**Kick-off: 2-pole DC miniature circuit breaker, 10 A**

Installers of solar strings and battery cabinets need to protect and switch both conductors of a DC circuit from one place on the distribution rail. Current may flow either way.

**Electrical**
- IEC 60947-2: 600 V DC, 10 A, 10 kA breaking capacity, 6 kV impulse.
- In air at 40 °C it holds 10.5 A and opens within an hour at 13 A. It trips at once somewhere between 70 and 150 A.
- A fault in one pole opens both, even with the handle held on.
- The front shows where the contacts really are.
- Loss at 10 A: at most 4 W in all.

**Fit**
- EN 60715 rail, 35 x 7.5 mm, lips 1 mm thick.
- Two modules, 36 mm wide. The 45 mm nose passes a 46 mm panel window, with the shoulder 44 mm from the rail.
- At most 95 mm between wiring ducts, and 80 mm from the rail to the highest point of the handle's swing.
- Wires of 1 to 16 mm², comb pins 4 x 1.5 mm and 13.5 mm long, or comb forks 12 mm wide with a 6 mm slot.

**Handling**
- Terminals tightened to 2.5 N m.
- Handle force at most 15 N.
- It stays on the rail when a wire is tugged forward with 50 N, and comes off with a screwdriver.
- Finger-safe, IP20. It carries current all day and is switched a few times a year.

**Business**
- 300,000 a year at a works cost of at most 8 euros.
- We make low-voltage switchgear. Our moulding presses run one colour at a time. Assemblers fill housings lying flat, from above, and don't turn them over half full.

The designer's answer:

## What the brief loads

Direct current has no zero, so the breaker must raise an arc voltage above 600 V and hold it until the current dies. Two mechanical loads also count:

- **Terminal:** 2.5 N m on an M5 screw, which suits the fork's 6 mm slot, clamps with about 2.5 / (0.2 x 0.005) = 2,500 N.
- **Rail:** a 50 N tug 40 mm from the rail's centre levers about the far lip. The near lip holds 50 x 57.5 / 34.25 = 84 N.

## Finding 600 V inside two modules

An arc in free air gives a few volts per millimetre, so stretching it would take hundreds of millimetres. Steel splitter plates give about 30 V per gap.

| Choice | Taken | Rejected, and why |
|---|---|---|
| Arc voltage | 11 plates a pole, poles in series: 24 gaps, 720 V | One pole alone: 20 gaps at 2 mm pitch are 40 mm high. Floor to shoulder is 41 mm, and the solenoid's yoke needs 13 |
| Blowing the arc | Ferrite magnets, like poles facing | Unlike poles: reversed current drives the arc away from the plates. Rare-earth magnets: dearer, against the 8 euro aim |
| Layout | Solenoid above the arc chute | All in line: terminals 26, contacts and bimetal 27, chute 18, solenoid 29 = 100 mm, over the 95 allowed |
| Housing | Base and cover for each pole | One body with a middle wall must be turned over to fill its second side |
| Position flag | Separate green piece on the red carrier | Two-colour moulding: our presses run one colour |

Across each pole's 18 mm stand a 1.5 mm wall, a 2.6 mm magnet and a 1.2 mm steatite shield on either side. That leaves room for copper and steel strip 7 mm wide. The splitters' legs reach 8 mm in between the magnets, so the arc is handed over while still in their field.

## Closing by hand, opening without it

The toggle swings 90 degrees. Its 5.1 mm crank pushes a wire link against a latch on the carrier. While the trip lever holds the latch, the carrier turns 27 degrees. The contacts meet at 18.5 degrees and the rest loads the contact spring. The crank stops 15 degrees past dead centre, so the springs hold it on.

When the trip lever turns about 7 degrees, the latch escapes and the carrier opens whatever the hand does. A coupler between the two trip levers takes the other pole with it. The flag rides on the carrier, so it doesn't merely repeat the handle.

The contact spring starts at 1.1 mm x 5.1 N/mm = 5.6 N. Through levers of 9.5 and 22 mm that gives 2.4 N at first touch, rising to an estimated 3.8 N. The open gap is 6.8 mm, and an estimated 6.5 after play, against the 5.5 mm that 6 kV needs in air.

Only the fixed side gets a silver-tin oxide tip. The arm is silver-plated copper, which saves a second tip a pole.

## Two ways to trip at 10 A

**Overload.** Current heats the bimetal directly. It has about 8 milliohms, so it takes 10² x 0.008 = 0.8 W. It bends an estimated 2.3 mm at 10.5 A and 3.3 mm at 13 A, and moves the trip lever through an insulating pull rod. As stamped it trips slightly late. A screw reached from outside tilts its root to set it.

**Short circuit.** Thirteen turns of 1.3 mm wire give 1,300 ampere-turns at 100 A. The plunger's push rod strikes the trip lever, which then strikes the contact arm. The coil's turns are 339 mm of wire, about 4.5 milliohms or 0.45 W.

## Clamping a wire and a fork with one screw

The terminal plate is a closed brass frame. Its lip stands under its top leg, so the 2,500 N passes through fork, frame, wire and cage, not through plastic. The cage opens 7 x 8 mm. Folding its 2 mm steel double gives 4 mm of thread.

## Pieces and processes at 300,000 a year

| Pieces | Material | Process, and what it asks |
|---|---|---|
| Base, cover | PA6-GF30 V0 | Injection moulding; openings on the seam, 0.5 degree draft |
| Toggle, latch | PA6-GF30 V0 | Injection moulding |
| Carrier, flag, trip lever, coupler, sleeve, push rod | PBT-GF30 V0 | Injection moulding; no undercuts |
| Pull rod; rail clip | PPS-GF40; acetal | Injection moulding; a side core for the clip's pin hole |
| Terminal plate | Brass C260, tinned | Stamping; hole drilled afterwards |
| Contact arm, fixed contact | Copper ETP | Stamping; arm's bore reamed |
| Coil | Copper ETP | Winding |
| Contact tip | AgSnO2 | Pressing and firing; a plain block |
| Cage | Steel DC01 | Stamping, tapping, case-hardening |
| Yoke, runner, splitters | Steel DC01, nickel-plated | Stamping; one thickness each |
| Bimetal | Thermostat strip | Blanking |
| Core, plunger | Steel C10C | Cold heading |
| Terminal screw | Steel 23MnB4 | Cold heading, rolled thread |
| Link | Stainless steel 304 | Wire bending |
| Springs | Spring steel | Coiling |
| Chute cheeks | Vulcanised fibre | Die cutting; flat outline |
| Magnets, shields | Ferrite, steatite | Pressing and firing; plain prisms |

Bought: ISO 2338 pins, two ISO 8750 spring pins, M2.5 calibration screws and nuts, 1.5 mm² PTFE-insulated copper braid, and six brass tubular rivets.

## Filling a pole from above

1. Make up the terminals, the solenoid on its fixed contact, the bimetal on its runner, and the arc chute.
2. Lay pins, magnet, shield, solenoid and terminal in the base.
3. Add carrier, springs, arm, trip lever, latch, toggle, link and rail clip, then the bimetal (its braids already welded to arm and terminal), pull rod, calibration screw and nut, chute and second shield.
4. Close the cover. Fit the clip's spring through the clip's back and calibrate.
5. Join the poles with the coupler and two tie pins, one through the toggles and one through the clips' tails, set the rivets, test.

## Check against the brief

The shutter and the longer red field called for below aren't in the model that follows, and both hold up the release.

| Target | Verdict |
|---|---|
| 600 V, 10 kA, either direction | To be tested; 720 V of arc voltage estimated, with both poles in the fault's path. On an earthed system a fault to earth can pass through one alone, and 12 x 30 = 360 V won't clear 600 V. The buyer must say whether any system is earthed; if so, it takes a wider breaker with two poles in series in the unearthed conductor, since 20 gaps don't fit in one pole. Small currents at 600 V are as uncertain as large ones |
| 6 kV impulse | To be tested; open gap 6.8 mm |
| 10.5 A held, 13 A opens | To be tested after calibration; the screw corrects one way only |
| Trip at 70 to 150 A | To be tested; 85 to 125 A estimated |
| Both poles open, handle held | Met, by latch and coupler: the first carrier to open takes its trip lever along by about 23 degrees. Play in the coupler's sockets costs 2 x 0.15 mm at 7.4 mm, or 2.3 degrees, and the other latch needs 7 |
| True contact position | Missed in part: the flag follows the carrier, and the window runs only from 1.2 to 3.7 mm off the seam. A wider one would show a green spot about 1.4 x 1.1 mm beside the red when on, 4.2 to 5.3 mm off the seam, and 0.7 mm of the carrier's red at the seam when off. But welded contacts stop the carrier at 18.5 degrees. The red then ends at 78 + 18.5 = 96.5 degrees, short of the window's edge at 99.5, and a green strip 0.7 mm wide shows beside it. The red must run on to 83 degrees: that gives 101.5 when welded, and when off it still stays clear of the window, which starts at 87.7 |
| Loss 4 W | To be tested; 3.2 to 3.6 W estimated |
| Rail, nose, shoulder | Met: 35.4 mm recess for 35, 45 mm for the 46 mm window, 44.2 mm for 44 |
| Width 36, length 95 | Met: 36 mm; 84 mm, or 86 with the clips drawn |
| 80 mm from the rail | Met: 70 mm at mid-swing |
| Wires and combs | Met for wires: mouth 7 mm square. Not shown for combs: fork slot 14.4 x 3 mm, but a comb pin has only about 0.1 mm to spare in length, so the tolerances of pin and housing have to be worked out. The forks' thickness has to be checked, less against the slot than against the 2 mm or so that the screw's head lifts |
| 2.5 N m | To be tested; screw at 2,500 / 14.2 = 176 MPa. The plate's lower leg, 6.8 x 1.5 mm, and the cage's floor, 7.6 x 2 mm, bend under the same force: work them out first, and thicken them if they yield |
| Handle 15 N | To be tested; 10 N estimated |
| 50 N tug | To be tested; about 34 MPa in one clip taking it all, fixed hook not worked out |
| Screwdriver removal | Met: neither clip stays open, and singly they might take two screwdrivers, so a tie pin through both tails draws them together. Pulled at one tail, the pair tilts by 0.4 mm of side play in 19 mm of channel, and the other clip lags 18 x 0.4 / 19 = 0.4 mm. It still draws 2.2 - 0.4 = 1.8 mm, against a grip of 1.5 mm on the rail |
| IP20 | Met: the terminal's live lip stands only 1.1 mm behind the end face, and its plate as close behind the fork slot. Through an opening 7 mm wide a 12 mm test finger would dip in 6 - √(6² - 3.5²) = 1.13 mm, its tapered tip further, so the wall closes in front of the lip. The finger's tip, 8 mm wide and 4 mm thick, dips 4 - √(4² - 3.5²) = 2.1 mm into the mouth, 7 mm square, short of the plate's bend at 2.6 mm and the cage at 2.7 mm. Into the fork slot, 3 mm high, it dips 2 - √(2² - 1.5²) = 0.7 mm, short of the plate at 1.1 mm |
| Current all day, rarely switched | Not shown: heating at contacts and terminals, and creep of the plastic latch and catch under some 6 N, need working out and a long test |
| 8 euros | Not costed; due before release |
| One colour, filled from above | Met, except that the clip's spring goes in from the back |

I accept these weak spots, all but the open mouth:

- The handle is light, an estimated 6 N to switch off, because stiffer springs would load the catch.
- Nothing stops the breaker sliding along the rail except an end stop or a neighbour.
- No shutter closes the mouth under a raised cage, so the terminal must be fully open before a wire goes in. A wire pushed in under the cage stays loose and can arc, so a shutter must rise with the cage; its room below, through which the calibration screw is also reached, has to be worked out.
- The riveted case can't be repaired.

design.py (build123d, millimetres) builds the pieces and their assembly, and ends with product, the parts list, where each made piece names the folder of its shop programs. Its other words: bodies: what moves as one, the first standing still; joints: a tree, each at 0 in the pose drawn; loops: pins that close a linkage; order: each copy with the way it comes from, and how far; show: about six seconds of the product at work; set: formed after fitting; yearly: how many are made in a year; spec: the ratings, loads, sizes and flows of such a product; tools: tool points with their payload. Part 1 of 2:

FILE: design.py
from contextlib import contextmanager
from functools import cache
from math import acos, atan2, cos, degrees, dist, radians, sin

from build123d import *


# A pole is drawn lying on its side: X along it, Y up from the rail, Z across it from the seam into the base.
# The third number of an outline's corner is its radius.


def turned(point, angle, origin=(0, 0)):
    """A corner turned about zero and then moved to origin."""
    x, y, *radius = point
    c, s = cos(radians(angle)), sin(radians(angle))
    return (origin[0] + x * c - y * s, origin[1] + x * s + y * c, *radius)


# Housing
POLE, WALL, DRAFT = 18, 1.5, 0.5
SIDE = POLE / 2
FLOOR = SIDE - WALL
END, WAIST, FOOT, NOSE = 41, 40.5, 37, 22.5  # half lengths; the nose is DIN 43880's
RAIL_SEAT, KNEE, STEP, SHOULDER, TOP = 5.3, 13.5, 22.5, 49.5, 65
RAIL_HALF, RAIL_SLOT = 17.7, 1.2  # EN 60715 rail 35 x 7.5
END_OUTSIDE = [(FOOT, 0, 1), (WAIST, KNEE), (WAIST, STEP), (END, STEP + 0.3), (END, SHOULDER, 1.2), (NOSE, SHOULDER), (NOSE, TOP, 1.2)]
END_INSIDE = [(39, KNEE), (39, STEP), (39.6, STEP + 1), (39.6, SHOULDER - WALL, 0.5), (NOSE - WALL, SHOULDER - WALL), (NOSE - WALL, TOP - WALL, 1)]
UNDERSIDE = [(-19.5, 0, 0.5), (-19.5, RAIL_SEAT, 0.8), (18.5, RAIL_SEAT), (16.2, 3), (16, 0, 0.5)]
INNER_FLOOR = [(-37, 6.1), (-21, 6.1), (-20, 7.1), (23.2, 7.1), (23.2, WALL, 0.8), (35.8, WALL, 0.8)]
# The base's tongues lap the cover above the earthed rail and behind the nose, for 9 mm of creepage through the seam
RAIL_TONGUE, TONGUE_L = [(-31, 5.2), (-31, 6.1), *INNER_FLOOR[1:3], (25.4, 7.1), (25.4, 6.2), (-19.6, 6.2), (-20.6, 5.2)], 6
NOSE_TONGUE = [(-27, 47.7), (-20.1, 47.7), (-20.1, 60.7), (-21, 60.7), (-21, 48.6), (-27, 48.6)]
RIVETS = [(-19.7, 62), (19.7, 62), (19.7, 56.2), (29.5, 4.7), (-17, 11.4), (-34.8, 7.1)]
RIVET_D, RIVET_RECESS_D, RIVET_SEAT = 2, 3.8, 6.4
DOWELS, DOWEL_R, DOWEL_L = [RIVETS[0], *RIVETS[3:]], 1.9, 4.8  # these rivet tubes overlap, to locate the cover and lengthen creepage
PEG_HOLES, PEG_HOLE_D = [(13.6, 62), (35.4, 3.2), (-30.6, 7)], 1.8  # locate auxiliaries
DRUM_R, CHEEK_R, CHEEK_T, LOCK_HOLE_R = 6.3, 8.3, 2.4, 6.95
WINDOW = (-13.1, -10.5, 1.2, 3.7)  # from, to; from, to across: only here does the flag show one colour when on or off; welded contacts still bring in a green strip
SLITS, SLIT_HALF = (53.4, 55.8), 3.7
GROOVE_AT, GROOVE_R, GROOVE_W, GROOVE_DEPTH = (32, 38.2), 2.6, 0.9, 0.6
COUPLER_SLOT, COUPLER_SLOT_W = (-60, 41), 2.5  # start and sweep about the main pin
# Ribs: two corners, and the Z at which they end
CAGE_STOP = (29.9, 11.6, 39.2, 12.5, 0)
TERMINAL_RIBS = [CAGE_STOP, (28.7, 11.6, 30.1, 12.5, 0), (28.7, 12, 29.9, 14.4, 0), (28.7, 13, 29.9, 26.3, 3.6), (30.8, 12, 32, 34.2, 6.3),
                 (35.6, 12, 36.8, 34.2, 6.3), (38.1, 12, 39.8, 34.3, 3.6), (26.8, 30, 28, 33, 4.9), (28.3, 35.6, 29.3, 48.5, 0),
                 (28.5, 35.9, 31, 37.1, 4.6), (28.5, 41.4, 40, 42.6, 0), (28.5, 46.5, 40, 48.5, 0),
                 (25.7, 13.2, 29.9, 14.4, 0), (25.7, 13.2, 26.9, 23, 0), (25.7, 21.8, 28.2, 23, 0)]  # the last three take a comb pin 13.5 long
TERMINAL_GUSSETS = [(28, 21.8, 29, 23, 3.6), (22.5, 30, 27, 32, 4.9)]  # back the ribs that take the screw's torque from cage and plate
SOLENOID_RIBS = [(-1.7, 35, -0.6, 38.6, 3.2), (-1.7, 41.4, -0.6, 45.8, 3.2), (-1.5, 44.6, 0.9, 45.8, 3.2), (21.4, 31.5, 23, 34.7, 3.6)]
CHUTE_RIBS = [(12.2, 6.5, 13.4, 32, 4.8), (3, 30.8, 23, 32, 3.6), (3, 6.5, 23, 8.2, 3.6), (22.1, 6.5, 23.3, 31.5, 4.5), (22.1, 6.5, 23.3, 8.5, 0),
              (22.1, 30.8, 25.3, 32, 0), (24.1, 29.6, 25.3, 36, 0), (24.9, 21.8, 25.9, 30.6, 0), (-3, 8.3, 1.5, 9.5, 2), (-3, 6.5, -1.8, 8.8, 3.6)]
NUT_RIBS = [(-29.5, 5.5, -28.3, 14.4, 0), (-26.1, 5.5, -24.9, 14.4, 0), (-29, 5.5, -25.5, 8, 0)]
BASE_RIBS = [(-29, 7.8, -25.5, 13.4, 5.3), (-20.5, 52.9, -18.8, 54, 1), (-20.5, 58, -18.4, 60.6, 1), (-20.5, 55.5, -18, 56.5, 5), (23, 6.1, 25.5, 7.2, 0)]
COVER_RIBS = [(-29, 10, -25.5, 11.2, 0.7), (-8.7, 55.5, -7.5, 64, 6.4), (-4.5, 55.5, -3.3, 64, 6.4), (27.8, 1, 31.2, 2.8, 0),
              (-24, 37.5, -1, 38.8, 4.8), (-24, 41.2, -1, 42.5, 4.8)]
VENTS = (7.5, 10.5)

# Terminals
TERMINAL_X, TERMINAL_T, TERMINAL_W, TERMINAL_BEND_R, JAW_W, JAW_TO = 34, 1.5, 11, 1.2, 6.8, 26.5
TERMINAL_CHAMFER = 1.2  # for 9 mm of creepage between the poles
FORK_ROOM, FORK_SLOT, MOUTH = (34.2, 36), (35.7, 38.7, 7.2), (14.6, 21.6, 3.5)  # comb fork 12 wide; comb pin or 16 mm2 wire; both finger-safe
DRIVER_D, DRIVER_NECK_D = 8.3, 7
# The plate is a closed frame of hard brass: the jaw's lip stands under the top leg, so that the screw's whole force passes
# through head, fork, frame, wire and cage in turn
TERMINAL_PATH = [(5.9, 35.05), (-5.15, 35.05), (-5.15, 22.25), (5.15, 22.25), (5.15, 34.25)]
CAGE_PATH = [(-3.3, 24.2), (5, 24.2), (5, 13.5), (-5, 13.5), (-5, 26.25), (5, 26.25)]
CAGE_T, CAGE_W, CAGE_BEND_R, CAGE_TRAVEL = 2, 7.6, 1, 6.9  # case-hardened, for 2.5 N m; its two laps give 4 mm of thread
SERRATION, SERRATION_PITCH = (3.8, 0.6), 2.6
SCREW_D, SCREW_PITCH, SCREW_L, SCREW_HOLE_D, HEAD_D, HEAD_H = 5, 0.8, 12, 5.3, 9, 3.7
CROWN_R, CROSS, CROSS_CONE, CROSS_DEPTH, SLOT_ANGLE = 2.2, (4.4, 1.3), (1.2, 1.9), 2.4, 120  # for a size 2 cross bit or a 1.2 blade
SCREW_SEAT = TERMINAL_PATH[0][1] + TERMINAL_T / 2
BEND_R = 1

# Toggle
TOGGLE_AT, TOGGLE_OFF, TOGGLE_SWING = (4, 61), 140, 90
HUB_R, STEM_T, STEM_HALF, GRIP_HALF, TIE_R = 5.1, 3, 3, 8.7, 10.6
GRIP = [(8.9, -1.9, 0.3), (12.6, -1.9, 0.4), (14.2, 0, 0.4), (12.6, 1.9, 0.4), (8.9, 1.9, 0.3)]

# Mechanism, about the main pin
MAIN_AT, PIN_D, SMALL_PIN_D, PLAY, TIGHT = (-11, 51), 2, 1.5, 0.2, 0.015
PIN_L, LATCH_PIN_L, TIE_PIN_L, SMALL_PIN_BORE = 16, 14, 24, 0.9
LEVER_Z, CARRIER_Z, HUB_Z, FLAG_Z, LINK_Z = (-4, -1), (1.8, 4.2), 5.8, 5.3, -5.6
LEVER_MID, CARRIER_MID = sum(LEVER_Z) / 2, sum(CARRIER_Z) / 2
CRANK_R, CRANK_OFF, LINK_D, EYE_R, WIRE_BEND_R = 5.1, 262, 1.2, 1.6, 1.5
LATCH_PIN_R, LATCH_PIN_ANGLE, LATCH_BOSS_R = 10.2, 85.5, 1.6
LATCH_PIN, LATCH_EYE, LATCH_L, LATCH_ANGLE = turned((LATCH_PIN_R, 0), LATCH_PIN_ANGLE), turned((3, 0), -10), 7.2, -49
LATCH_RESET, LATCH_STOP_AT = 20, (-16.7, 57)  # switched off, the latch stands clear of the catch whatever the play
CATCH_R, CATCH_ANGLE = 7.28, 48
COUPLER_R, COUPLER_ANGLE, COUPLER_D, COUPLER_L, COUPLER_BOSS_R, SOCKET_Z = 7.4, -49, 2, 12.6, 1.95, (-LEVER_MID, 6.6)
COUPLER_AT = turned((COUPLER_R, 0), COUPLER_ANGLE)
FLAG_T, ON_FIELD, FIELD_Z = 0.9, (57, 78), 0.7
FLAG_R = LATCH_PIN_R + LATCH_BOSS_R + FLAG_T
CARRIER_EDGES, CARRIER_STOP, CARRIER_STOP_Y = (-1.6, 2.6), (7, 1.8), 5.4
LATCH_AT, CRANK_AT = turned(LATCH_PIN, 0, MAIN_AT), turned((CRANK_R, 0), CRANK_OFF, TOGGLE_AT)
EYE_AT, LATCHED_EYE_AT = turned(LATCH_EYE, LATCH_ANGLE + LATCH_RESET, LATCH_AT), turned(LATCH_EYE, LATCH_ANGLE, LATCH_AT)
LINK_L = dist(CRANK_AT, EYE_AT)
LINK_PATH = [(0, 0, LEVER_Z[1]), (0, 0, LINK_Z), (LINK_L, 0, LINK_Z), (LINK_L, 0, LEVER_Z[1])]


def bearing(start, end):
    return degrees(atan2(end[1] - start[1], end[0] - start[0]))


def link_swing(pivot, eye, hand, toggle=-TOGGLE_SWING):
    """The angle through which the link turns its eye about pivot as the toggle goes on."""
    crank = turned((CRANK_R, 0), CRANK_OFF + toggle, TOGGLE_AT)
    arm, span = dist(pivot, eye), dist(pivot, crank)
    return bearing(pivot, crank) + hand * degrees(acos((arm**2 + span**2 - LINK_L**2) / (2 * arm * span))) - bearing(pivot, eye)


CARRIER_SWING, LATCH_SWING = link_swing(MAIN_AT, LATCHED_EYE_AT, 1), link_swing(LATCH_AT, EYE_AT, -1)
# Switched on, the crank stands 15 degrees past dead centre. Under load the pivots' play leaves the carrier at 23 of its 27 degrees:
# 1.4 mm of overtravel and 3.8 N at the contacts, 6 N on the catch. The contacts open 6.5 mm after play.
ARM_SWING, TRIP_SWING, OVERSHOOT = 18.5, 10, 2  # the latch escapes at 7 degrees of the trip lever; the carrier overshoots at dead centre
OVERTRAVEL = CARRIER_SWING - ARM_SWING
PADDLE, PADDLE_ANGLE, STRIKE_X = (5.2, -13.3, 6.7, -9.8), -21.8, -2.7  # of the trip lever; both releases wait at STRIKE_X

# Contacts and arc chamber
ARM_T, ARM_HALF, ARM_SPRING_Y = 1.5, 2, -9.5
ARM_BORE = 2.03  # reamed, which keeps the arm's end within 1 mm of the tip's middle
ARM = [(3, 3, 2.8), (-3, 3, 2.8), (-3, -2, 2), (-ARM_HALF, -4, 2), (-ARM_HALF, ARM_SPRING_Y + 0.8), (-3.6, ARM_SPRING_Y + 0.8, 0.6),
       (-3.6, ARM_SPRING_Y - 0.8, 0.6), (-ARM_HALF, ARM_SPRING_Y - 0.8), (-ARM_HALF, -18, 2), (0, -22, 2), (-1, -25.5, 0.8), (1.2, -26.8, 0.8),
       (4, -23.5, 2), (4, -20.5, 2), (ARM_HALF, -18, 2), (ARM_HALF, -4, 2), (3, -2, 2)]
ARM_STOP, ARM_OVERSWING, ARM_STOP_RIB = (-ARM_HALF - 2.4, -19.5, -ARM_HALF, -15.4), 2, (-28.5, 36, -20, 37.5, 3)
STRIP_T, STRIP_W = 1, 7
FIXED_PATH = [(-1.4, 33.7), (-5.7, 33.7), (-5.7, 24.5), (-1.8, 24.5), (3, 31.3), (22, 31.3)]
RUNNER_PATH = [(22, 7.7), (-6.2, 7.7), (-16.5, 23.5), (-20.6, 23.5), (-22.3, 13), (-22.3, 7.5)]
TIP, TIP_T, TIP_Y = (5, 4), 0.8, 29
POSTS = [((-3.65, 26.6), 1.5), ((-18.1, 20.55), 2.4)]  # carry the fixed contact, the runner and the shields
SHIELD = [(13.1, 9.5, 1), (13.1, 30.5, 1), (2.5, 30.5, 0.6), (2.5, 32.4, 1), (-21.5, 32.4, 1), (-21.5, 16.5, 1), (-15, 16.5, 1), (-9, 9.5, 1)]
SHIELD_Z, SHIELD_T = 3.55, 1.2
# Like poles face each other: each magnet is glued in blank and magnetised in its shell, north to the open side. An arc of either
# polarity is thrown against one shield and driven along it, by 20 mT at the contacts and 6 or more, as a mean over its length,
# all the way to the splitters. Their legs reach 8 mm in between the magnets.
MAGNET = [(-18, 37, 1), (-20.5, 27.5, 1), (-12.8, 29, 2), (-13.5, 18, 3), (-2, 13.5, 4), (12, 12.5, 1), (12, 27, 1), (4, 26, 3),
          (-1, 22, 3), (-5.5, 23, 2), (-6, 28.5, 2), (-2, 32, 1), (-2, 37, 1)]
MAGNET_T = 2.6
CHUTE_X, CHUTE_L, CHUTE_HALF, FIBRE_Y, FIBRE_T = 17.75, 8.5, 6.3, (8.3, 30.7), 1  # the part between the cheeks
SPLITTERS, SPLITTER_T, SPLITTER_PITCH, SPLITTER_Y, TAB, TAB_SLOT = 11, 1, 2, 9.5, 4.5, 0.94  # 24 gaps of 30 V in two poles: 720 V
LEG_END, LEG_HALF, NOTCH = 4 - CHUTE_X, 3.4, 4.5
SPLITTER_HALF = [(LEG_END, -1.9, 0.5), (LEG_END, -LEG_HALF, 0.5), (-CHUTE_L / 2, -LEG_HALF, 0.5), (-CHUTE_L / 2, -CHUTE_HALF, 0.5),
                 (-TAB / 2, -CHUTE_HALF), (-TAB / 2, -CHUTE_HALF - FIBRE_T, 0.3), (TAB / 2, -CHUTE_HALF - FIBRE_T, 0.3),
                 (TAB / 2, -CHUTE_HALF), (CHUTE_L / 2, -CHUTE_HALF, 0.5)]
SPLITTER = [(LEG_END + NOTCH, 0, 0.6), *SPLITTER_HALF, *[(x, -y, *r) for x, y, *r in reversed(SPLITTER_HALF)]]
SPLITTER_LEVELS = [SPLITTER_Y + k * SPLITTER_PITCH for k in range(SPLITTERS)]
BAFFLES = [(22.15, y + 0.1, 23.25, y + SPLITTER_PITCH - 0.1, -1) for y in SPLITTER_LEVELS[:-1]]  # in base and cover by turns: staggered vents

# Releases
# The bimetal, 8 milliohms and 1.9 N/mm, bends about 2.3 mm at 10.5 A and 3.3 mm at 13 A in air of 40 C. As stamped it trips late, at 3.4.
# The calibration screw bends the runner's leg, which tilts the bimetal until it trips between the two currents.
# An arc that has reached the runner passes the bimetal by.
BIMETAL_T, BIMETAL_Y, BIMETAL_SWING = 0.6, 8, 7.7
BIMETAL = [(-3.5, 0, 0.5), (3.5, 0, 0.5), (3.5, 4, 0.5), (3, 5, 0.5), (2.25, 26.5, 1), (4.2, 26.5, 0.5), (4.2, 33, 0.5), (-2, 33, 0.5),
           (-3, 5, 0.5), (-3.5, 4, 0.5)]  # its one-sided head keys the active layer
BIMETAL_X = RUNNER_PATH[-1][0] - STRIP_T / 2 - BIMETAL_T  # its back
PULL_Y, PULL_T, PULL_Z, PULL_TRAVEL, HOOK_T = 40, 2, (PLAY - FLOOR, -4.6), (-0.6, 3.85), 1.2
BRAID_R, BRAID_Y = 0.7, 36.5
ADJUSTER_Y, ADJUSTER_Z, ADJUSTER_D, ADJUSTER_L, NUT_X = 10.6, 2.4, 2.5, 6, -28.2
YOKE_PATH, YOKE_T, YOKE_W, YOKE_NECK_W, YOKE_NECK_TO = [(0.1, 44.5), (0.1, 32.4), (22.2, 32.4), (22.2, 44.3)], 1.2, 10, 6, (36.2, 34.8)
SOLENOID_AT = (YOKE_PATH[0][0] + YOKE_T / 2, 39.5)
SLEEVE_D, SLEEVE_L, SLEEVE_END = 6.8, 27.5, 1
CORE_D, CORE_L, SPIGOT_D, CORE_POCKET_D, CORE_POCKET_L = 5.2, 6.8, 4, 3.5, 4
CORE_BORE, CORE_HEAD = 2.5, (4.9, 0.4)
PLUNGER_D, PLUNGER_STROKE, ROD_D, ROD_GRIP, ROD_OUT = 4.5, 4.5, 2.2, 4, SOLENOID_AT[0] - STRIKE_X
ROD_SEAT_D, COLLAR_D, COLLAR_T = ROD_D + PLAY, 3.2, 0.9
PLUNGER_AT = CORE_L + PLUNGER_STROKE
PLUNGER_L = SLEEVE_L - SLEEVE_END - PLUNGER_AT
COIL_WIRE, COIL_R, COIL_PITCH, COIL_TURNS, COIL_X = 1.3, 4.15, 1.38, 13, 1.9  # pulls 1.8 N at 100 A; trips at 85 to 125 A as friction varies
COIL_END = COIL_X + COIL_TURNS * COIL_PITCH
WEB_X = TERMINAL_X + TERMINAL_PATH[1][0] - TERMINAL_T / 2
# Turns and leads stand 0.5 clear of the yoke
COIL_IN = [(-4, FIXED_PATH[0][1]), (COIL_X, FIXED_PATH[0][1]), (COIL_X, SOLENOID_AT[1])]
COIL_OUT = [(COIL_END, SOLENOID_AT[1]), (COIL_END, 45.6), (WEB_X - COIL_WIRE / 2, 45.6), (WEB_X - COIL_WIRE / 2, 28)]
LEAD_BEND_R = 2.4

# Rail clip, drawn upright: X across, Y along, Z up
CLIP_HALF, CLIP_Z, CLIP_TAIL, CLIP_NOSE, CLIP_TRAVEL = 4.7, (0.8, 1.7, RAIL_SEAT - RAIL_SLOT), -42.7, -16, 2.2
CLIP_PIN_AT = (CLIP_TAIL + 1.75, 2.45)  # a tie pin joins the two clips, so that one screwdriver draws both
CLIP_RIB, CLIP_WINDOW, CLIP_POCKET_HALF = (-31.7, -30.5), (-27.6, -20.8), 1.45

# Coil springs: wire, outside, active coils, free and fitted length
OPENING_SPRING, OPENING_Y = (0.5, 3.6, 6, 9.3, 7.4), 5
CONTACT_SPRING = (0.5, 3.4, 5, 7.1, 6)
TRIP_SPRING, TRIP_SPRING_AT = (0.2, 2.2, 10, 5.2, 4), (5.3, -2.2)
PLUNGER_SPRING = (0.2, 3.1, 7, 11.2, CORE_POCKET_L + PLUNGER_STROKE - COLLAR_T)
CLIP_SPRING = (0.4, 2.5, 11, 11.8, 10.5)
TORSION_WIRE, TORSION_R, TORSION_PITCH, TORSION_TURNS, TORSION_LEGS, TORSION_Z, TORSION_PRELOAD = 0.4, 2.6, 0.5, 6, (3.8, 8), 3.9, 90
TORSION_SEAT = TORSION_R + TORSION_WIRE / 2


@contextmanager
def prism(start, end, draft=0, mode=Mode.ADD):
    """Extrudes what is sketched inside the block from Z = start to Z = end, narrowing by draft."""
    with BuildSketch(mode=Mode.PRIVATE) as sketch:
        yield
    root = Plane((0, 0, start), z_dir=(0, 0, end - start))
    solids = extrude(Pos(Z=start) * sketch.sketch, abs(end - start), dir=root.z_dir, mode=Mode.PRIVATE).solids()
    if draft:
        solids = [solid.draft(solid.faces().filter_by(Plane.XY, reverse=True), root, draft) for solid in solids]
    add(solids, mode=mode)


def pocket(start, end, draft=0):
    return prism(start, end, draft, Mode.SUBTRACT)


def outline(corners, angle=0, origin=(0, 0)):
    corners = [turned(corner, angle, origin) for corner in corners]
    with BuildSketch(mode=Mode.PRIVATE) as shape:
        Polygon([corner[:2] for corner in corners], align=None)
        for x, y, radius in (corner for corner in corners if len(corner) == 3):
            fillet(shape.vertices().sort_by_distance((x, y, 0))[0], radius)
    face = shape.face()
    add(face if face.normal_at().Z > 0 else -face)


def grown(corners, margin, mode=Mode.ADD):
    with BuildSketch(mode=Mode.PRIVATE) as shape:
        outline(corners)
        offset(amount=margin, kind=Kind.INTERSECTION)
    add(shape.sketch, mode=mode)


def block(x0, y0, x1, y1, angle=0):
    outline([(x0, y0), (x1, y0), (x1, y1), (x0, y1)], angle)


def discs(radius, *centres, mode=Mode.ADD):
    with Locations(*centres):
        Circle(radius, mode=mode)


def band(inner, outer, start, end, centre=(0, 0)):
    """A part of a ring, between two angles."""
    with BuildLine(mode=Mode.PRIVATE) as rim:
        small, large = [CenterArc(centre, radius, start, end - start) for radius in (inner, outer)]
        Line(small @ 0, large @ 0)
        Line(small @ 1, large @ 1)
    make_face(rim.edges())


def both_ends(corners):
    return [*corners, *[(-x, *rest) for x, *rest in reversed(corners)]]


def opposite(table):
    return [(-x0, y0, -x1, y1, top) for x0, y0, x1, y1, top in table]


def ribs(table):
    for top in sorted({rib[4] for rib in table}):
        with prism(FLOOR, top, DRAFT):
            for rib in table:
                if rib[4] == top:
                    block(*rib[:4])


def bent_strip(path, thickness, width, radius=BEND_R):
    with prism(-width / 2, width / 2):
        with BuildLine(mode=Mode.PRIVATE) as middle:
            FilletPolyline(path, radius=radius + thickness / 2)
        trace(middle.edges(), thickness)


def bent_wire(path, d):
    with BuildPart() as wire:
        with BuildSketch(Plane(path @ 0, z_dir=path % 0)):
            Circle(d / 2)
        sweep(path=path)
    return wire.part


def tube(d, length, bore=0):
    with BuildPart() as piece:
        with prism(0, length):
            Circle(d / 2)
            if bore:
                Circle(bore / 2, mode=Mode.SUBTRACT)
    return piece.part


def cheek():
    """The guard beside the toggle, blended into the front face."""
    discs(CHEEK_R, TOGGLE_AT)
    block(TOGGLE_AT[0] - 11, TOP - 1, TOGGLE_AT[0] + 11, TOP - 0.15)
    fillet(vertices().sort_by_distance((TOGGLE_AT[0], TOP, 0))[:2], 3)


def rail_lands():
    with prism(0, 6, DRAFT):  # they locate the rail's edges
        for way in (-1, 1):
            block(way * RAIL_HALF, RAIL_SEAT - RAIL_SLOT, way * 20, RAIL_SEAT + 0.5)


@cache
def half_shell():
    """What base and cover have in common."""
    with BuildPart() as shell:
        with prism(0, SIDE, DRAFT):
            outline(both_ends(END_OUTSIDE) + UNDERSIDE)
            discs(DRUM_R, TOGGLE_AT)
        with prism(SIDE - CHEEK_T, SIDE):
            cheek()
        rail_lands()
        with pocket(0, FLOOR, DRAFT):
            outline(both_ends(END_INSIDE) + INNER_FLOOR)
            discs(HUB_R + 0.3, TOGGLE_AT)
            block(RAIL_HALF + 1.9, WALL, 22, RAIL_SEAT)  # cores out the rail hook
        ribs(TERMINAL_RIBS + TERMINAL_GUSSETS + opposite(TERMINAL_RIBS + TERMINAL_GUSSETS) + SOLENOID_RIBS + CHUTE_RIBS + NUT_RIBS)
        with prism(FLOOR, 0, DRAFT):  # tubes that insulate the rivets
            discs(RIVET_D / 2 + 1, *RIVETS)
        with prism(FLOOR, RIVET_SEAT - 0.9, 2 * DRAFT):
            discs(RIVET_RECESS_D / 2 + 0.8, *RIVETS)
            discs(PEG_HOLE_D / 2 + 0.9, *PEG_HOLES)
        with prism(FLOOR, SHIELD_Z + SHIELD_T + 0.05):  # magnet seat
            grown(MAGNET, 1.2)
            grown(MAGNET, PLAY, Mode.SUBTRACT)
        with pocket(0, SIDE):
            discs((RIVET_D + PLAY) / 2, *RIVETS)
        with pocket(FLOOR, SIDE):  # the trip coupler's slot
            with BuildLine(mode=Mode.PRIVATE):
                track = CenterArc(MAIN_AT, COUPLER_R, *COUPLER_SLOT)
            SlotArc(track, COUPLER_SLOT_W)
        with pocket(SIDE - GROOVE_DEPTH, SIDE):  # U grooves
            with Locations((END, GROOVE_AT[1]), (-END, GROOVE_AT[1])):
                SlotCenterToCenter(2 * (END - GROOVE_AT[0]), 2 * GROOVE_R)
                SlotCenterToCenter(2 * (END - GROOVE_AT[0]), 2 * (GROOVE_R - GROOVE_W), mode=Mode.SUBTRACT)
        with BuildSketch(*[Plane.XZ.offset(-GROOVE_AT[1] - edge) for edge in (GROOVE_R, GROOVE_W - GROOVE_R)]):  # they deepen at their mouths
            for way in (-1, 1):
                outline([(way * (END - 3), SIDE), (way * END, SIDE), (way * END, SIDE - 1.1)])
        extrude(amount=GROOVE_W, mode=Mode.SUBTRACT)
        with pocket(0, JAW_W / 2 + 0.1, DRAFT):  # room for the terminal's lip
            for way in (-1, 1):
                outline([(way * 38, MOUTH[1] - 1), (way * 39.5, MOUTH[1] - 1), (way * 39.5, 22.3), (way * 40.05, 22.9),
                         (way * 40.05, FORK_ROOM[0] + 1), (way * 38, FORK_ROOM[0] + 1)])
        with pocket(0, FORK_SLOT[2], DRAFT):  # room for its top leg
            for way in (-1, 1):
                block(way * 37.8, FORK_ROOM[0], way * 40.1, FORK_ROOM[1])
        for low, high, half in (FORK_SLOT, MOUTH):
            with pocket(0, half, DRAFT):
                for way in (-1, 1):
                    block(way * 37.8, low, way * (END + 1), high)
        with Locations(*[Pos(x, SHOULDER) * Rot(X=-90) for x in (-TERMINAL_X, TERMINAL_X)]):
            CounterBoreHole(DRIVER_NECK_D / 2, DRIVER_D / 2, 2, depth=9)
        with pocket(0, SLIT_HALF, DRAFT):
            for y in VENTS:
                block(FOOT - 1, y - 0.7, END, y + 0.7)
            for y in SLITS:
                block(-NOSE - 1, y - 0.3, -NOSE + 0.6, y + 0.3)
        with pocket(0, STEM_HALF + PLAY):  # the toggle's slot, whose ends are its stops
            off = [turned((r, STEM_T / 2), TOGGLE_OFF) for r in (12, 6.5)]
            on = [turned((r, -STEM_T / 2), TOGGLE_OFF - TOGGLE_SWING) for r in (5.6, 12)]
            outline([*on, *off, (off[1][0], 0), (on[0][0], 0)], origin=TOGGLE_AT)
        with pocket(0, CLIP_HALF + PLAY, DRAFT):  # the clip's channel
            block(-END, -1, CLIP_NOSE, CLIP_Z[2] + PLAY)
        with pocket(0, FLOOR, DRAFT):  # its groove
            block(-35.7, CLIP_Z[1] - 0.15, -21, CLIP_Z[2] + PLAY)
        ribs([(CLIP_RIB[0], CLIP_Z[1] + PLAY, CLIP_RIB[1], 5, 0), (CLIP_RIB[0], 1, CLIP_RIB[1], 3, CLIP_HALF + PLAY)])
    return shell.part


def side_holes():
    with pocket(RIVET_SEAT, SIDE):
        discs(RIVET_RECESS_D / 2, *RIVETS)
        discs(PEG_HOLE_D / 2, *PEG_HOLES)
        discs(0.6, turned((0, LOCK_HOLE_R), 0, TOGGLE_AT))  # for a locking wire


def pin_boss(centre, top, hole):
    with prism(FLOOR, top, DRAFT):
        discs(2, centre)
    with pocket(top, (PIN_L + PLAY) / 2):
        discs(hole / 2, centre)


def make_base():
    with BuildPart() as base:
        add(half_shell())
        ribs([*BASE_RIBS, *BAFFLES[::2], ARM_STOP_RIB])
        pin_boss(TOGGLE_AT, STEM_HALF + PLAY, PIN_D - TIGHT)
        pin_boss(MAIN_AT, HUB_Z + PLAY, PIN_D - TIGHT)
        with prism(FLOOR, 0, DRAFT):  # also the opening spring's seat
            grown(NOSE_TONGUE, 0.1)
        with prism(0, -TONGUE_L, DRAFT):
            outline(RAIL_TONGUE)
            outline(NOSE_TONGUE)
        with prism(0, -DOWEL_L, DRAFT):
            discs(DOWEL_R, *DOWELS)
            discs((RIVET_D + PLAY) / 2, *DOWELS, mode=Mode.SUBTRACT)
        with prism(FLOOR, -SHIELD_Z - SHIELD_T, DRAFT):
            for centre, radius in POSTS:
                discs(radius, centre)
        with pocket(-SHIELD_Z - SHIELD_T, FLOOR, DRAFT):
            discs(1.2, POSTS[1][0])
        with prism(FLOOR, CARRIER_Z[0], DRAFT):  # takes the blow of the opening carrier
            with Locations(turned((CARRIER_EDGES[1], CARRIER_STOP_Y), 0, MAIN_AT)):
                Rectangle(*CARRIER_STOP, align=(Align.MIN, Align.CENTER))
        with prism(FLOOR, -ARM_T / 2 - PLAY, DRAFT):  # stops the opening arm short of the bimetal
            with Locations(MAIN_AT):
                block(*ARM_STOP, -ARM_SWING - ARM_OVERSWING)
        with prism(FLOOR, 5.5):  # seat of the toggle spring
            discs(1, turned((TORSION_LEGS[1] - 1.5, -TORSION_SEAT - 1), 0, TOGGLE_AT))
        with pocket(0, WINDOW[3], DRAFT):
            block(WINDOW[0], TOP - 2, WINDOW[1], TOP + 1)
        with pocket(0, FLAG_Z + 1.1, DRAFT):  # room for the flag and its side play
            band(12, FLAG_R + 0.4, 68, 112, MAIN_AT)
        with BuildSketch(Plane.YZ.offset(-END)):  # way in to the calibration screw
            with Locations((ADJUSTER_Y, 0)):
                SlotCenterToCenter(2 * ADJUSTER_Z, ADJUSTER_D + 0.7, rotation=90)
        extrude(amount=END + BIMETAL_X, mode=Mode.SUBTRACT)
        ribs(opposite([CAGE_STOP]))
        side_holes()
    return base.part


def make_cover():
    with BuildPart() as cover:
        add(half_shell())
        ribs(COVER_RIBS + BAFFLES[1::2])
        with pocket(4.8, 5.8, 30):  # leads the pull rod into its channel
            block(-25, PULL_Y - 1.7, -1.9, PULL_Y + 1.7)
        with prism(0, -WINDOW[2], DRAFT):  # shuts the window's end at the seam, where the carrier's red would show when off
            block(WINDOW[0] + 0.1, TOP - 0.9, WINDOW[1] - 0.1, TOP - 0.05)
        with prism(RIVET_SEAT - 0.9, 0, DRAFT):
            discs(DOWEL_R + 0.75, *DOWELS)
            discs(DOWEL_R - 0.3, *DOWELS, mode=Mode.SUBTRACT)
        with pocket(0, DOWEL_L + PLAY, DRAFT):
            discs(DOWEL_R + 0.07, *DOWELS)
        with pocket(0, TONGUE_L + PLAY, DRAFT):
            grown(RAIL_TONGUE, 0.1)
            grown(NOSE_TONGUE, 0.1)
        for centre, top in ((TOGGLE_AT, PLAY - LEVER_Z[0]), (MAIN_AT, HUB_Z + PLAY)):
            pin_boss(centre, top, PIN_D + 0.1)
            with pocket(top, top + 0.4, 45):  # leads the pin in
                discs(PIN_D / 2 + 0.4, centre)
        with prism(FLOOR, -LEVER_Z[1], DRAFT):  # keeps the tripped latch from flipping over
            discs(1.1, LATCH_STOP_AT)
        side_holes()
        mirror(about=Plane.XY, mode=Mode.REPLACE)
    return cover.part


def make_toggle():
    with BuildPart() as toggle:
        for way, hub in ((1, STEM_HALF), (-1, LEVER_Z[0])):
            with prism(0, hub, DRAFT):
                Circle(HUB_R)
            with prism(0, way * GRIP_HALF, DRAFT):
                outline(GRIP, TOGGLE_OFF)
            with prism(0, way * STEM_HALF, DRAFT):
                block(3, -STEM_T / 2, 10, STEM_T / 2, TOGGLE_OFF)
        with prism(0, LEVER_Z[0], DRAFT):  # the crank
            discs(EYE_R, turned((CRANK_R, 0), CRANK_OFF))
        with prism(STEM_HALF, TORSION_Z + 0.9):  # the spring's peg
            discs(0.7, (-2.5, -TORSION_SEAT - 0.7))
        with pocket(-SIDE, SIDE):
            Circle((PIN_D + PLAY) / 2)
            discs((SMALL_PIN_D - TIGHT) / 2, turned((TIE_R, 0), TOGGLE_OFF))
        with pocket(LEVER_Z[0], 0):
            discs((LINK_D + PLAY) / 2, turned((CRANK_R, 0), CRANK_OFF))
    return toggle.part


def make_carrier():
    left, right = CARRIER_EDGES
    seat = -ARM_HALF - CONTACT_SPRING[4]
    low, high = ARM_SPRING_Y - 2.7, ARM_SPRING_Y + 2.7
    x, y = TRIP_SPRING_AT
    stop = COUPLER_AT[1] + COUPLER_BOSS_R
    lug = (ARM_HALF, -8.5, ARM_HALF + 1.2, -4.5)
    skirt = [turned(corner, -ARM_SWING) for corner in [(-3, -2, 1), (seat + 1, high), (seat - 1.3, high, 1), (seat - 1.3, low, 1.5), (-3, low, 1), (lug[2], -9), (lug[2], -1.5)]]
    with BuildPart() as carrier:
        with prism(*CARRIER_Z):
            outline([*skirt, (x - 2, stop), (x + 2.1, stop), (x + 2.1, y + 0.8), (right, 3.2, 2.5), (right, 10), (left, 10), (left, 2)])
            Circle(3)
            discs(LATCH_BOSS_R, LATCH_PIN)
            band(8.6, FLAG_R - FLAG_T, ON_FIELD[0], LATCH_PIN_ANGLE)
        for end in (CARRIER_Z[1], FIELD_Z):  # the field that shows when on
            with prism(CARRIER_MID, end, DRAFT):
                band(FLAG_R - 1.2, FLAG_R, *ON_FIELD)
        with prism(ARM_T / 2 + 0.1, HUB_Z):
            Circle(2.3)
        with prism(CARRIER_Z[0], LEVER_Z[1] + PLAY, DRAFT):
            discs(LATCH_BOSS_R, LATCH_PIN)
            block(*lug, -ARM_SWING)  # lifts the contact arm
        with prism(CARRIER_Z[0], LEVER_MID, DRAFT):  # stops the lifted latch
            outline([(2.2, 1.9), (4.6, 1.9), (4.6, 2.9), (2.2, 2.7)], LATCH_ANGLE + LATCH_RESET, LATCH_PIN)
        with prism(CARRIER_Z[0], ARM_T / 2 + PLAY):  # a pad that steadies the arm and braces its lug
            block(0, *lug[1:], -ARM_SWING)
        with prism(CARRIER_Z[0], -1.9, DRAFT):  # the contact spring's seat
            outline([(seat - 1.3, low, 1.5), (seat + 1, low), (seat + 1, low + 0.9), (seat, low + 0.9), (seat, high - 0.9), (seat + 1, high - 0.9),
                     (seat + 1, high), (seat - 1.3, high, 1)], -ARM_SWING)
        with prism(CARRIER_Z[0], LEVER_Z[0] + PLAY, DRAFT):  # the trip spring's seat and the trip lever's stop
            outline([(x - 2, stop), (x + 2.1, stop), (x + 2.1, y + 0.8), (x + 1.2, y + 0.8), (x + 1.2, y), (x - 2, y)])
        with BuildSketch(Plane.YZ.offset(left)):  # the opening spring's spigot
            discs(1.1, (OPENING_Y, CARRIER_MID))
        extrude(amount=-1.2)
        with pocket(-SIDE, SIDE):
            Circle((PIN_D + PLAY) / 2)
            discs((SMALL_PIN_D - TIGHT) / 2, LATCH_PIN)
    return carrier.part


def make_flag():
    with BuildPart() as flag:
        with prism(CARRIER_Z[1], FLAG_Z):
            discs(LATCH_BOSS_R + FLAG_T, LATCH_PIN)
            band(LATCH_PIN_R, FLAG_R, ON_FIELD[1], LATCH_PIN_ANGLE)
        with prism(FLAG_Z, FLOOR - PLAY, DRAFT):  # the side wall shuts the flag in by this hub
            discs(LATCH_BOSS_R, LATCH_PIN)
        with pocket(CARRIER_Z[1], FLOOR):
            discs((SMALL_PIN_D - TIGHT) / 2, LATCH_PIN)
        with prism(CARRIER_Z[1], FIELD_Z, DRAFT):  # the field that shows when off
            band(FLAG_R - FLAG_T, FLAG_R, ON_FIELD[1], LATCH_PIN_ANGLE)
            band(LATCH_BOSS_R, LATCH_BOSS_R + FLAG_T, LATCH_PIN_ANGLE, 180, LATCH_PIN)
    return flag.part


def make_latch():
    with BuildPart() as latch:
        with prism(*LEVER_Z):
            Circle(1.8)
            discs(EYE_R, LATCH_EYE)
            outline([(-0.5, -1.6), (2.7, -2), (4, 0), (LATCH_L, 0), (LATCH_L - 0.3, 1.1, 0.4), (4.2, 1.7, 2), (0, 1.7)])
            Circle((SMALL_PIN_D + PLAY) / 2, mode=Mode.SUBTRACT)
            discs((LINK_D + PLAY) / 2, LATCH_EYE, mode=Mode.SUBTRACT)
    return latch.part


def make_trip_lever():
    seat = TRIP_SPRING_AT[1] + TRIP_SPRING[4]
    with BuildPart() as lever:
        with prism(*LEVER_Z):
            outline([(0, 0), (2, -0.6), (3.6, seat, 0.5), (9, seat), turned((10, 0), CATCH_ANGLE)])
            Circle(CATCH_R, mode=Mode.INTERSECT)  # the catch is concentric, so the latch cannot push it aside
            Circle(2.3)
            block(0, -1.6, COUPLER_R, -0.2, COUPLER_ANGLE)
            outline([PADDLE[:2], (PADDLE[2], PADDLE[1]), (PADDLE[2], -3), (3.6, -2.6), (PADDLE[0], PADDLE[3] + 1)], PADDLE_ANGLE)
        with prism(LEVER_Z[0], -HUB_Z):
            Circle(2.3)
        with pocket(-HUB_Z, 0):
            Circle((PIN_D + PLAY) / 2)
        for way in (-1, 1):  # a blind socket each side, for the coupler or an auxiliary
            with prism(LEVER_MID, way * SOCKET_Z[1], DRAFT):
                discs(COUPLER_BOSS_R, COUPLER_AT)
        for way in (-1, 1):
            with pocket(way * SOCKET_Z[0], way * SOCKET_Z[1]):
                discs((COUPLER_D + 0.15) / 2, COUPLER_AT)
        with prism(LEVER_Z[1], 1.4, DRAFT):  # struck by the push rod; it then strikes the contact arm
            block(*PADDLE, PADDLE_ANGLE)
        with BuildSketch(Plane.XZ.offset(-seat)):  # the spring's spigot
            discs(0.75, (TRIP_SPRING_AT[0], LEVER_MID))
        extrude(amount=1)
    return lever.part


def make_coupler():
    return tube(COUPLER_D, COUPLER_L)  # captive between the sockets of the two trip levers


def make_link():
    with BuildLine() as path:
        FilletPolyline(LINK_PATH, radius=WIRE_BEND_R)
    return bent_wire(path.wire(), LINK_D)


def make_pull_rod():
    """An insulating slider: its fork takes the bimetal's tip and its hook draws the trip lever."""
    back, front = BIMETAL_X - 0.05, BIMETAL_X + BIMETAL_T + 2 * PLAY
    with BuildPart() as rod:
        with prism(-PULL_T / 2, PULL_T / 2):
            block(back - 1, PULL_Z[0], STRIKE_X + HOOK_T, PULL_Z[1])
            for start, end, top in ((back - 1, back, -1.8), (front, front + 1, -2.6), (STRIKE_X, STRIKE_X + HOOK_T, -1.8)):
                block(start, PULL_Z[1], end, top)
    return rod.part


def make_toggle_spring():
    with BuildLine() as path:
        coils = Helix(TORSION_PITCH, TORSION_PITCH * TORSION_TURNS, TORSION_R)
        Line(coils @ 0 - coils % 0 * TORSION_LEGS[0], coils @ 0)
        Line(coils @ 1, coils @ 1 + coils % 1 * TORSION_LEGS[1])
    return bent_wire(path.wire(), TORSION_WIRE)


def make_coil():
    turns = Plane((COIL_X, SOLENOID_AT[1]), (0, 0, 1), (1, 0, 0)) * Helix(COIL_PITCH, COIL_PITCH * COIL_TURNS, COIL_R, lefthand=True)
    with BuildLine() as path:
        FilletPolyline([(x, y, COIL_R) for x, y in COIL_IN], radius=LEAD_BEND_R)
        add(turns)
        FilletPolyline([(x, y, COIL_R) for x, y in COIL_OUT], radius=LEAD_BEND_R)
    return bent_wire(path.wire(), COIL_WIRE)  # enamelled wire, drawn bare


def make_contact_arm():
    with BuildPart() as arm:
        with prism(-ARM_T / 2, ARM_T / 2):
            outline(ARM)
            Circle(ARM_BORE / 2, mode=Mode.SUBTRACT)
    return arm.part


def make_fixed_contact():
    with BuildPart() as contact:
        bent_strip(FIXED_PATH, STRIP_T, STRIP_W)
    return contact.part


def make_contact_tip():
    with BuildPart() as tip:
        with prism(0, TIP_T):
            RectangleRounded(*TIP, 0.5)
        chamfer(tip.edges().group_by(Axis.Z)[0], 0.2)  # the contact face; the other is backed with fine silver
    return tip.part


def make_arc_runner():
    with BuildPart() as runner:
        bent_strip(RUNNER_PATH, STRIP_T, STRIP_W)
    return runner.part


def make_bimetal():
    with BuildPart() as bimetal:
        with prism(0, BIMETAL_T):
            outline(BIMETAL)
    return bimetal.part


def make_splitter():
    with BuildPart() as splitter:
        with prism(-SPLITTER_T / 2, SPLITTER_T / 2):
            outline(SPLITTER)
    return splitter.part


def make_chute_cheek():
    with BuildPart() as cheek:
        with prism(0, FIBRE_T):
            block(-CHUTE_L / 2, FIBRE_Y[0], CHUTE_L / 2, FIBRE_Y[1])
            with Locations([(0, y) for y in SPLITTER_LEVELS]):
                Rectangle(TAB, TAB_SLOT, mode=Mode.SUBTRACT)
    return cheek.part


def make_arc_shield():
    with BuildPart() as shield:
        with prism(0, SHIELD_T):
            outline(SHIELD)
            for centre, radius in POSTS:
                discs(radius + 0.1, centre, mode=Mode.SUBTRACT)
    return shield.part


def narrowed(width, *areas):
    """Trims a bent strip to width within the areas."""
    for way in (-1, 1):
        with pocket(way * width / 2, way * SIDE):
            for area in areas:
                block(*area)


def make_yoke():
    with BuildPart() as yoke:
        bent_strip(YOKE_PATH, YOKE_T, YOKE_W)
        narrowed(YOKE_NECK_W, (-END, 0, COIL_X, YOKE_NECK_TO[0]), (0, 0, END, YOKE_NECK_TO[1]))
        for (x, _), d in ((YOKE_PATH[0], SPIGOT_D), (YOKE_PATH[-1], SLEEVE_D)):
            with Locations(Pos(x, SOLENOID_AT[1]) * Rot(Y=90)):
                Hole((d + PLAY) / 2, YOKE_T)
    return yoke.part


def make_sleeve():
    with BuildPart() as sleeve:
        add(tube(SLEEVE_D, SLEEVE_L, 2))  # the end is vented
        with pocket(0, CORE_L):  # grips the core's knurl
            Circle(CORE_D / 2 - TIGHT)
        with pocket(CORE_L, SLEEVE_L - SLEEVE_END, DRAFT):
            Circle(PLUNGER_D / 2 + 0.25)
    return sleeve.part


def make_core(head=CORE_HEAD):
    with BuildPart() as core:
        add(tube(CORE_D, CORE_L))
        with prism(0, -YOKE_T):
            Circle(SPIGOT_D / 2)
        with prism(-YOKE_T, -YOKE_T - head[1]):  # riveted over the yoke
            Circle(head[0] / 2)
        with Locations((0, 0, CORE_L)):
            CounterBoreHole(CORE_BORE / 2, CORE_POCKET_D / 2, CORE_POCKET_L)
    return core.part


def make_plunger():
    with BuildPart() as plunger:
        add(tube(PLUNGER_D, PLUNGER_L))
        with pocket(0, ROD_GRIP):
            Circle(ROD_SEAT_D / 2)
    return plunger.part


def make_push_rod():
    face = ROD_OUT + PLUNGER_AT
    with BuildPart() as rod:
        add(tube(ROD_D, face + ROD_GRIP))
        with prism(face - COLLAR_T, face):  # the spring holds this collar on the plunger
            Circle(COLLAR_D / 2)
    return rod.part


def make_terminal_plate(path=TERMINAL_PATH):
    with BuildPart() as plate:
        bent_strip(path, TERMINAL_T, TERMINAL_W, TERMINAL_BEND_R)
        narrowed(JAW_W, (-END, 0, 0, JAW_TO), (0, 0, END, TERMINAL_PATH[-1][1]))
        chamfer(plate.edges().filter_by(Axis.Y).group_by(Axis.Y)[-1], TERMINAL_CHAMFER)
        with Locations(Pos(0, TERMINAL_PATH[0][1]) * Rot(X=90)):
            Hole(SCREW_HOLE_D / 2, TERMINAL_T)
    return plate.part


def make_cage():
    with BuildPart() as cage:
        bent_strip(CAGE_PATH, CAGE_T, CAGE_W, CAGE_BEND_R)
        with Locations(Pos(0, CAGE_PATH[0][1]) * Rot(X=90)):  # M5 through both laps
            Hole(SCREW_D / 2, 2 * CAGE_T)
        with BuildSketch(Plane.XZ.offset(-CAGE_PATH[2][1] - CAGE_T / 2)):
            with GridLocations(0, SERRATION_PITCH, 1, 2):
                Rectangle(*SERRATION)
        extrude(amount=0.2, mode=Mode.SUBTRACT)
    return cage.part


def make_terminal_screw():
    with BuildPart() as screw:
        add(tube(HEAD_D, HEAD_H))
        fillet(screw.edges().sort_by(Axis.Z)[-1], CROWN_R)
        fillet(screw.edges().sort_by(Axis.Z)[0], 0.3)
        with prism(0, -SCREW_L):
            Circle(SCREW_D / 2)
        with pocket(HEAD_H - CROSS_DEPTH, HEAD_H):
            Rectangle(*CROSS, rotation=90)
            Rectangle(HEAD_D + 1, CROSS[1])  # a slot through the cross
        with Locations((0, 0, HEAD_H - CROSS_DEPTH / 2)):
            Cone(*CROSS_CONE, CROSS_DEPTH, mode=Mode.SUBTRACT)
    return screw.part


def make_rail_clip():
    low, deck, top = CLIP_Z
    with BuildPart() as clip:
        with prism(low, top):
            outline([(-CLIP_HALF, CLIP_TAIL, 0.8), (CLIP_HALF, CLIP_TAIL, 0.8), (CLIP_HALF, CLIP_NOSE), (-CLIP_HALF, CLIP_NOSE)])
        with prism(deck, top):  # runners
            block(-CLIP_HALF - 1.5, -33.2, CLIP_HALF + 1.5, -21.5)
        with BuildSketch(Plane.YZ):
            outline([(CLIP_NOSE - 2, low), (CLIP_NOSE, low), (CLIP_NOSE, top - 0.5)])  # lead-in for the rail's lip
            outline([(CLIP_TAIL, top - 0.7), (CLIP_TAIL + 2.2, top), (CLIP_TAIL, top)])
            discs((SMALL_PIN_D - TIGHT) / 2, CLIP_PIN_AT)
            block(CLIP_RIB[0], deck, CLIP_RIB[1] + CLIP_TRAVEL, top)  # its ends stop the clip
        extrude(amount=SIDE, both=True, mode=Mode.SUBTRACT)
        with pocket(deck, top):
            block(-3.3, CLIP_TAIL + 3.5, 3.3, -33.2)  # for a screwdriver
            block(-CLIP_POCKET_HALF, CLIP_RIB[1], CLIP_POCKET_HALF, CLIP_RIB[1] + CLIP_SPRING[4])  # for the spring
        with pocket(low, deck):  # the spring goes in here squeezed, and opens out behind both ledges
            block(-CLIP_POCKET_HALF, CLIP_WINDOW[0], CLIP_POCKET_HALF, CLIP_WINDOW[1])
    return clip.part


def coil_spring(wire, outside, coils, free, fitted):
    return tube(outside, fitted, outside - 2 * wire)


def make_opening_spring():
    return coil_spring(*OPENING_SPRING)


def make_contact_spring():
    return coil_spring(*CONTACT_SPRING)


def make_trip_spring():
    return coil_spring(*TRIP_SPRING)


def make_plunger_spring():
    return coil_spring(*PLUNGER_SPRING)


def make_clip_spring():
    return coil_spring(*CLIP_SPRING)


def make_pin(d, length, bore=0):
    with BuildPart() as pin:
        Cylinder(d / 2, length, align=(Align.CENTER, Align.CENTER, Align.MIN))
        chamfer(pin.edges().filter_by(GeomType.CIRCLE), d / 10)
        if bore:
            Hole(bore / 2)
    return pin.part


def make_rivet():
    grip = SIDE + RIVET_SEAT
    with BuildPart() as rivet:
        Cylinder(RIVET_D / 2, 2 * grip)
        for way in (-1, 1):  # flange and rolled end
            with prism(way * grip, way * (grip + 0.3)):
                Circle(1.6)
        Hole(RIVET_D / 2 - 0.3)
    return rivet.part


def make_calibration_screw():
    with BuildPart() as screw:
        with prism(0, -ADJUSTER_L):
            Circle(ADJUSTER_D / 2)
        chamfer(screw.edges().sort_by(Axis.Z)[0], 0.3)
        with pocket(0, -1.5):
            RegularPolygon(0.65, 6, major_radius=False)
    return screw.part


def make_calibration_nut():
    with BuildPart() as nut:
        with prism(0, 2):
            RegularPolygon(2.5, 6, major_radius=False)
            Circle(ADJUSTER_D / 2, mode=Mode.SUBTRACT)
    return nut.part


def make_magnet():
    with BuildPart() as magnet:
        with prism(0, MAGNET_T):
            outline(MAGNET)
    return magnet.part


POLES = [Plane.YZ.offset(x).location for x in (-SIDE, SIDE)]
ALONG, UPWARD = Rot(Y=90), Rot(X=-90)

if __name__ == "__main__":
    def each_pole(piece, *places):
        return [pole * place * piece for pole in POLES for place in places or [Pos()]]

    main, toggle_axis, solenoid = Pos(MAIN_AT), Pos(TOGGLE_AT), Pos(SOLENOID_AT) * ALONG
    arm_frame = main * Rot(Z=-ARM_SWING)
    ends = [Pos(-TERMINAL_X, 0) * Rot(Y=180), Pos(TERMINAL_X, 0)]
    upright = Plane.YZ.location.inverse()
    assembly = Compound(children=[
        *each_pole(make_base()),  # Base
        *each_pole(make_cover()),  # Cover
        *each_pole(make_toggle(), toggle_axis),  # Toggle
        *each_pole(make_pin(PIN_D, PIN_L), toggle_axis * Pos(Z=-PIN_L / 2), main * Pos(Z=-PIN_L / 2)),  # Pivot pin
        *each_pole(make_toggle_spring(), toggle_axis * Pos(Z=TORSION_Z) * Rot(Z=-90)),  # Toggle spring
        *each_pole(make_link(), Pos(EYE_AT) * Rot(Z=bearing(EYE_AT, CRANK_AT))),  # Link
        *each_pole(make_carrier(), main),  # Carrier
        *each_pole(make_flag(), main),  # Flag
        *each_pole(make_pin(SMALL_PIN_D, LATCH_PIN_L), Pos(*LATCH_AT, -LATCH_PIN_L / 2)),  # Latch pin
        *each_pole(make_latch(), Pos(LATCH_AT) * Rot(Z=LATCH_ANGLE + LATCH_RESET)),  # Latch
        *each_pole(make_trip_lever(), main),  # Trip lever
        *each_pole(make_trip_spring(), main * Pos(*TRIP_SPRING_AT, LEVER_MID) * UPWARD),  # Trip spring
        *each_pole(make_opening_spring(), main * Pos(CARRIER_EDGES[0] - OPENING_SPRING[4], OPENING_Y, CARRIER_MID) * ALONG),  # Opening spring
        *each_pole(make_contact_arm(), arm_frame),  # Contact arm
        *each_pole(make_contact_spring(), arm_frame * Pos(-ARM_HALF - CONTACT_SPRING[4], ARM_SPRING_Y) * ALONG),  # Contact spring
        *each_pole(make_fixed_contact()),  # Fixed contact
        *each_pole(make_contact_tip(), Pos(FIXED_PATH[1][0] - STRIP_T / 2 - TIP_T, TIP_Y) * ALONG),  # Contact tip
        *each_pole(make_yoke()),  # Yoke
        *each_pole(make_coil()),  # Coil
        *each_pole(make_sleeve(), solenoid),  # Sleeve
        *each_pole(make_core(), solenoid),  # Core
        *each_pole(make_plunger(), solenoid * Pos(Z=PLUNGER_AT)),  # Plunger
        *each_pole(make_push_rod(), solenoid * Pos(Z=-ROD_OUT)),  # Push rod
        *each_pole(make_plunger_spring(), solenoid * Pos(Z=CORE_L - CORE_POCKET_L)),  # Plunger spring
        *each_pole(make_arc_runner()),  # Arc runner
        *each_pole(make_bimetal(), Pos(BIMETAL_X, BIMETAL_Y) * ALONG),  # Bimetal
        *each_pole(make_pull_rod(), Pos(0, PULL_Y) * Rot(X=90)),  # Pull rod
        *each_pole(make_calibration_screw(), Pos(BIMETAL_X - ADJUSTER_L, ADJUSTER_Y, ADJUSTER_Z) * Rot(Y=-90)),  # Calibration screw
        *each_pole(make_calibration_nut(), Pos(NUT_X, ADJUSTER_Y, ADJUSTER_Z) * ALONG),  # Calibration nut
        *each_pole(make_splitter(), *[Pos(CHUTE_X, y) * UPWARD for y in SPLITTER_LEVELS]),  # Splitter
        *each_pole(make_chute_cheek(), Pos(CHUTE_X, 0, CHUTE_HALF), Pos(CHUTE_X, 0, -CHUTE_HALF - FIBRE_T)),  # Chute cheek
        *each_pole(make_arc_shield(), Pos(Z=SHIELD_Z), Pos(Z=-SHIELD_Z - SHIELD_T)),  # Arc shield
        *each_pole(make_magnet(), Pos(Z=FLOOR - MAGNET_T), Pos(Z=-FLOOR)),  # Magnet
        *each_pole(make_terminal_plate(), *ends),  # Terminal plate
        *each_pole(make_cage(), *[end * ALONG for end in ends]),  # Cage
        *each_pole(make_terminal_screw(), *[end * Pos(0, SCREW_SEAT) * UPWARD * Rot(Z=SLOT_ANGLE) for end in ends]),  # Terminal screw
        *each_pole(make_rail_clip(), upright),  # Rail clip
        *each_pole(make_clip_spring(), Pos(CLIP_RIB[1], CLIP_Z[1] + CLIP_SPRING[1] / 2) * ALONG),  # Clip spring
        POLES[0] * main * Pos(*COUPLER_AT, SIDE - COUPLER_L / 2) * make_coupler(),  # Coupler-1
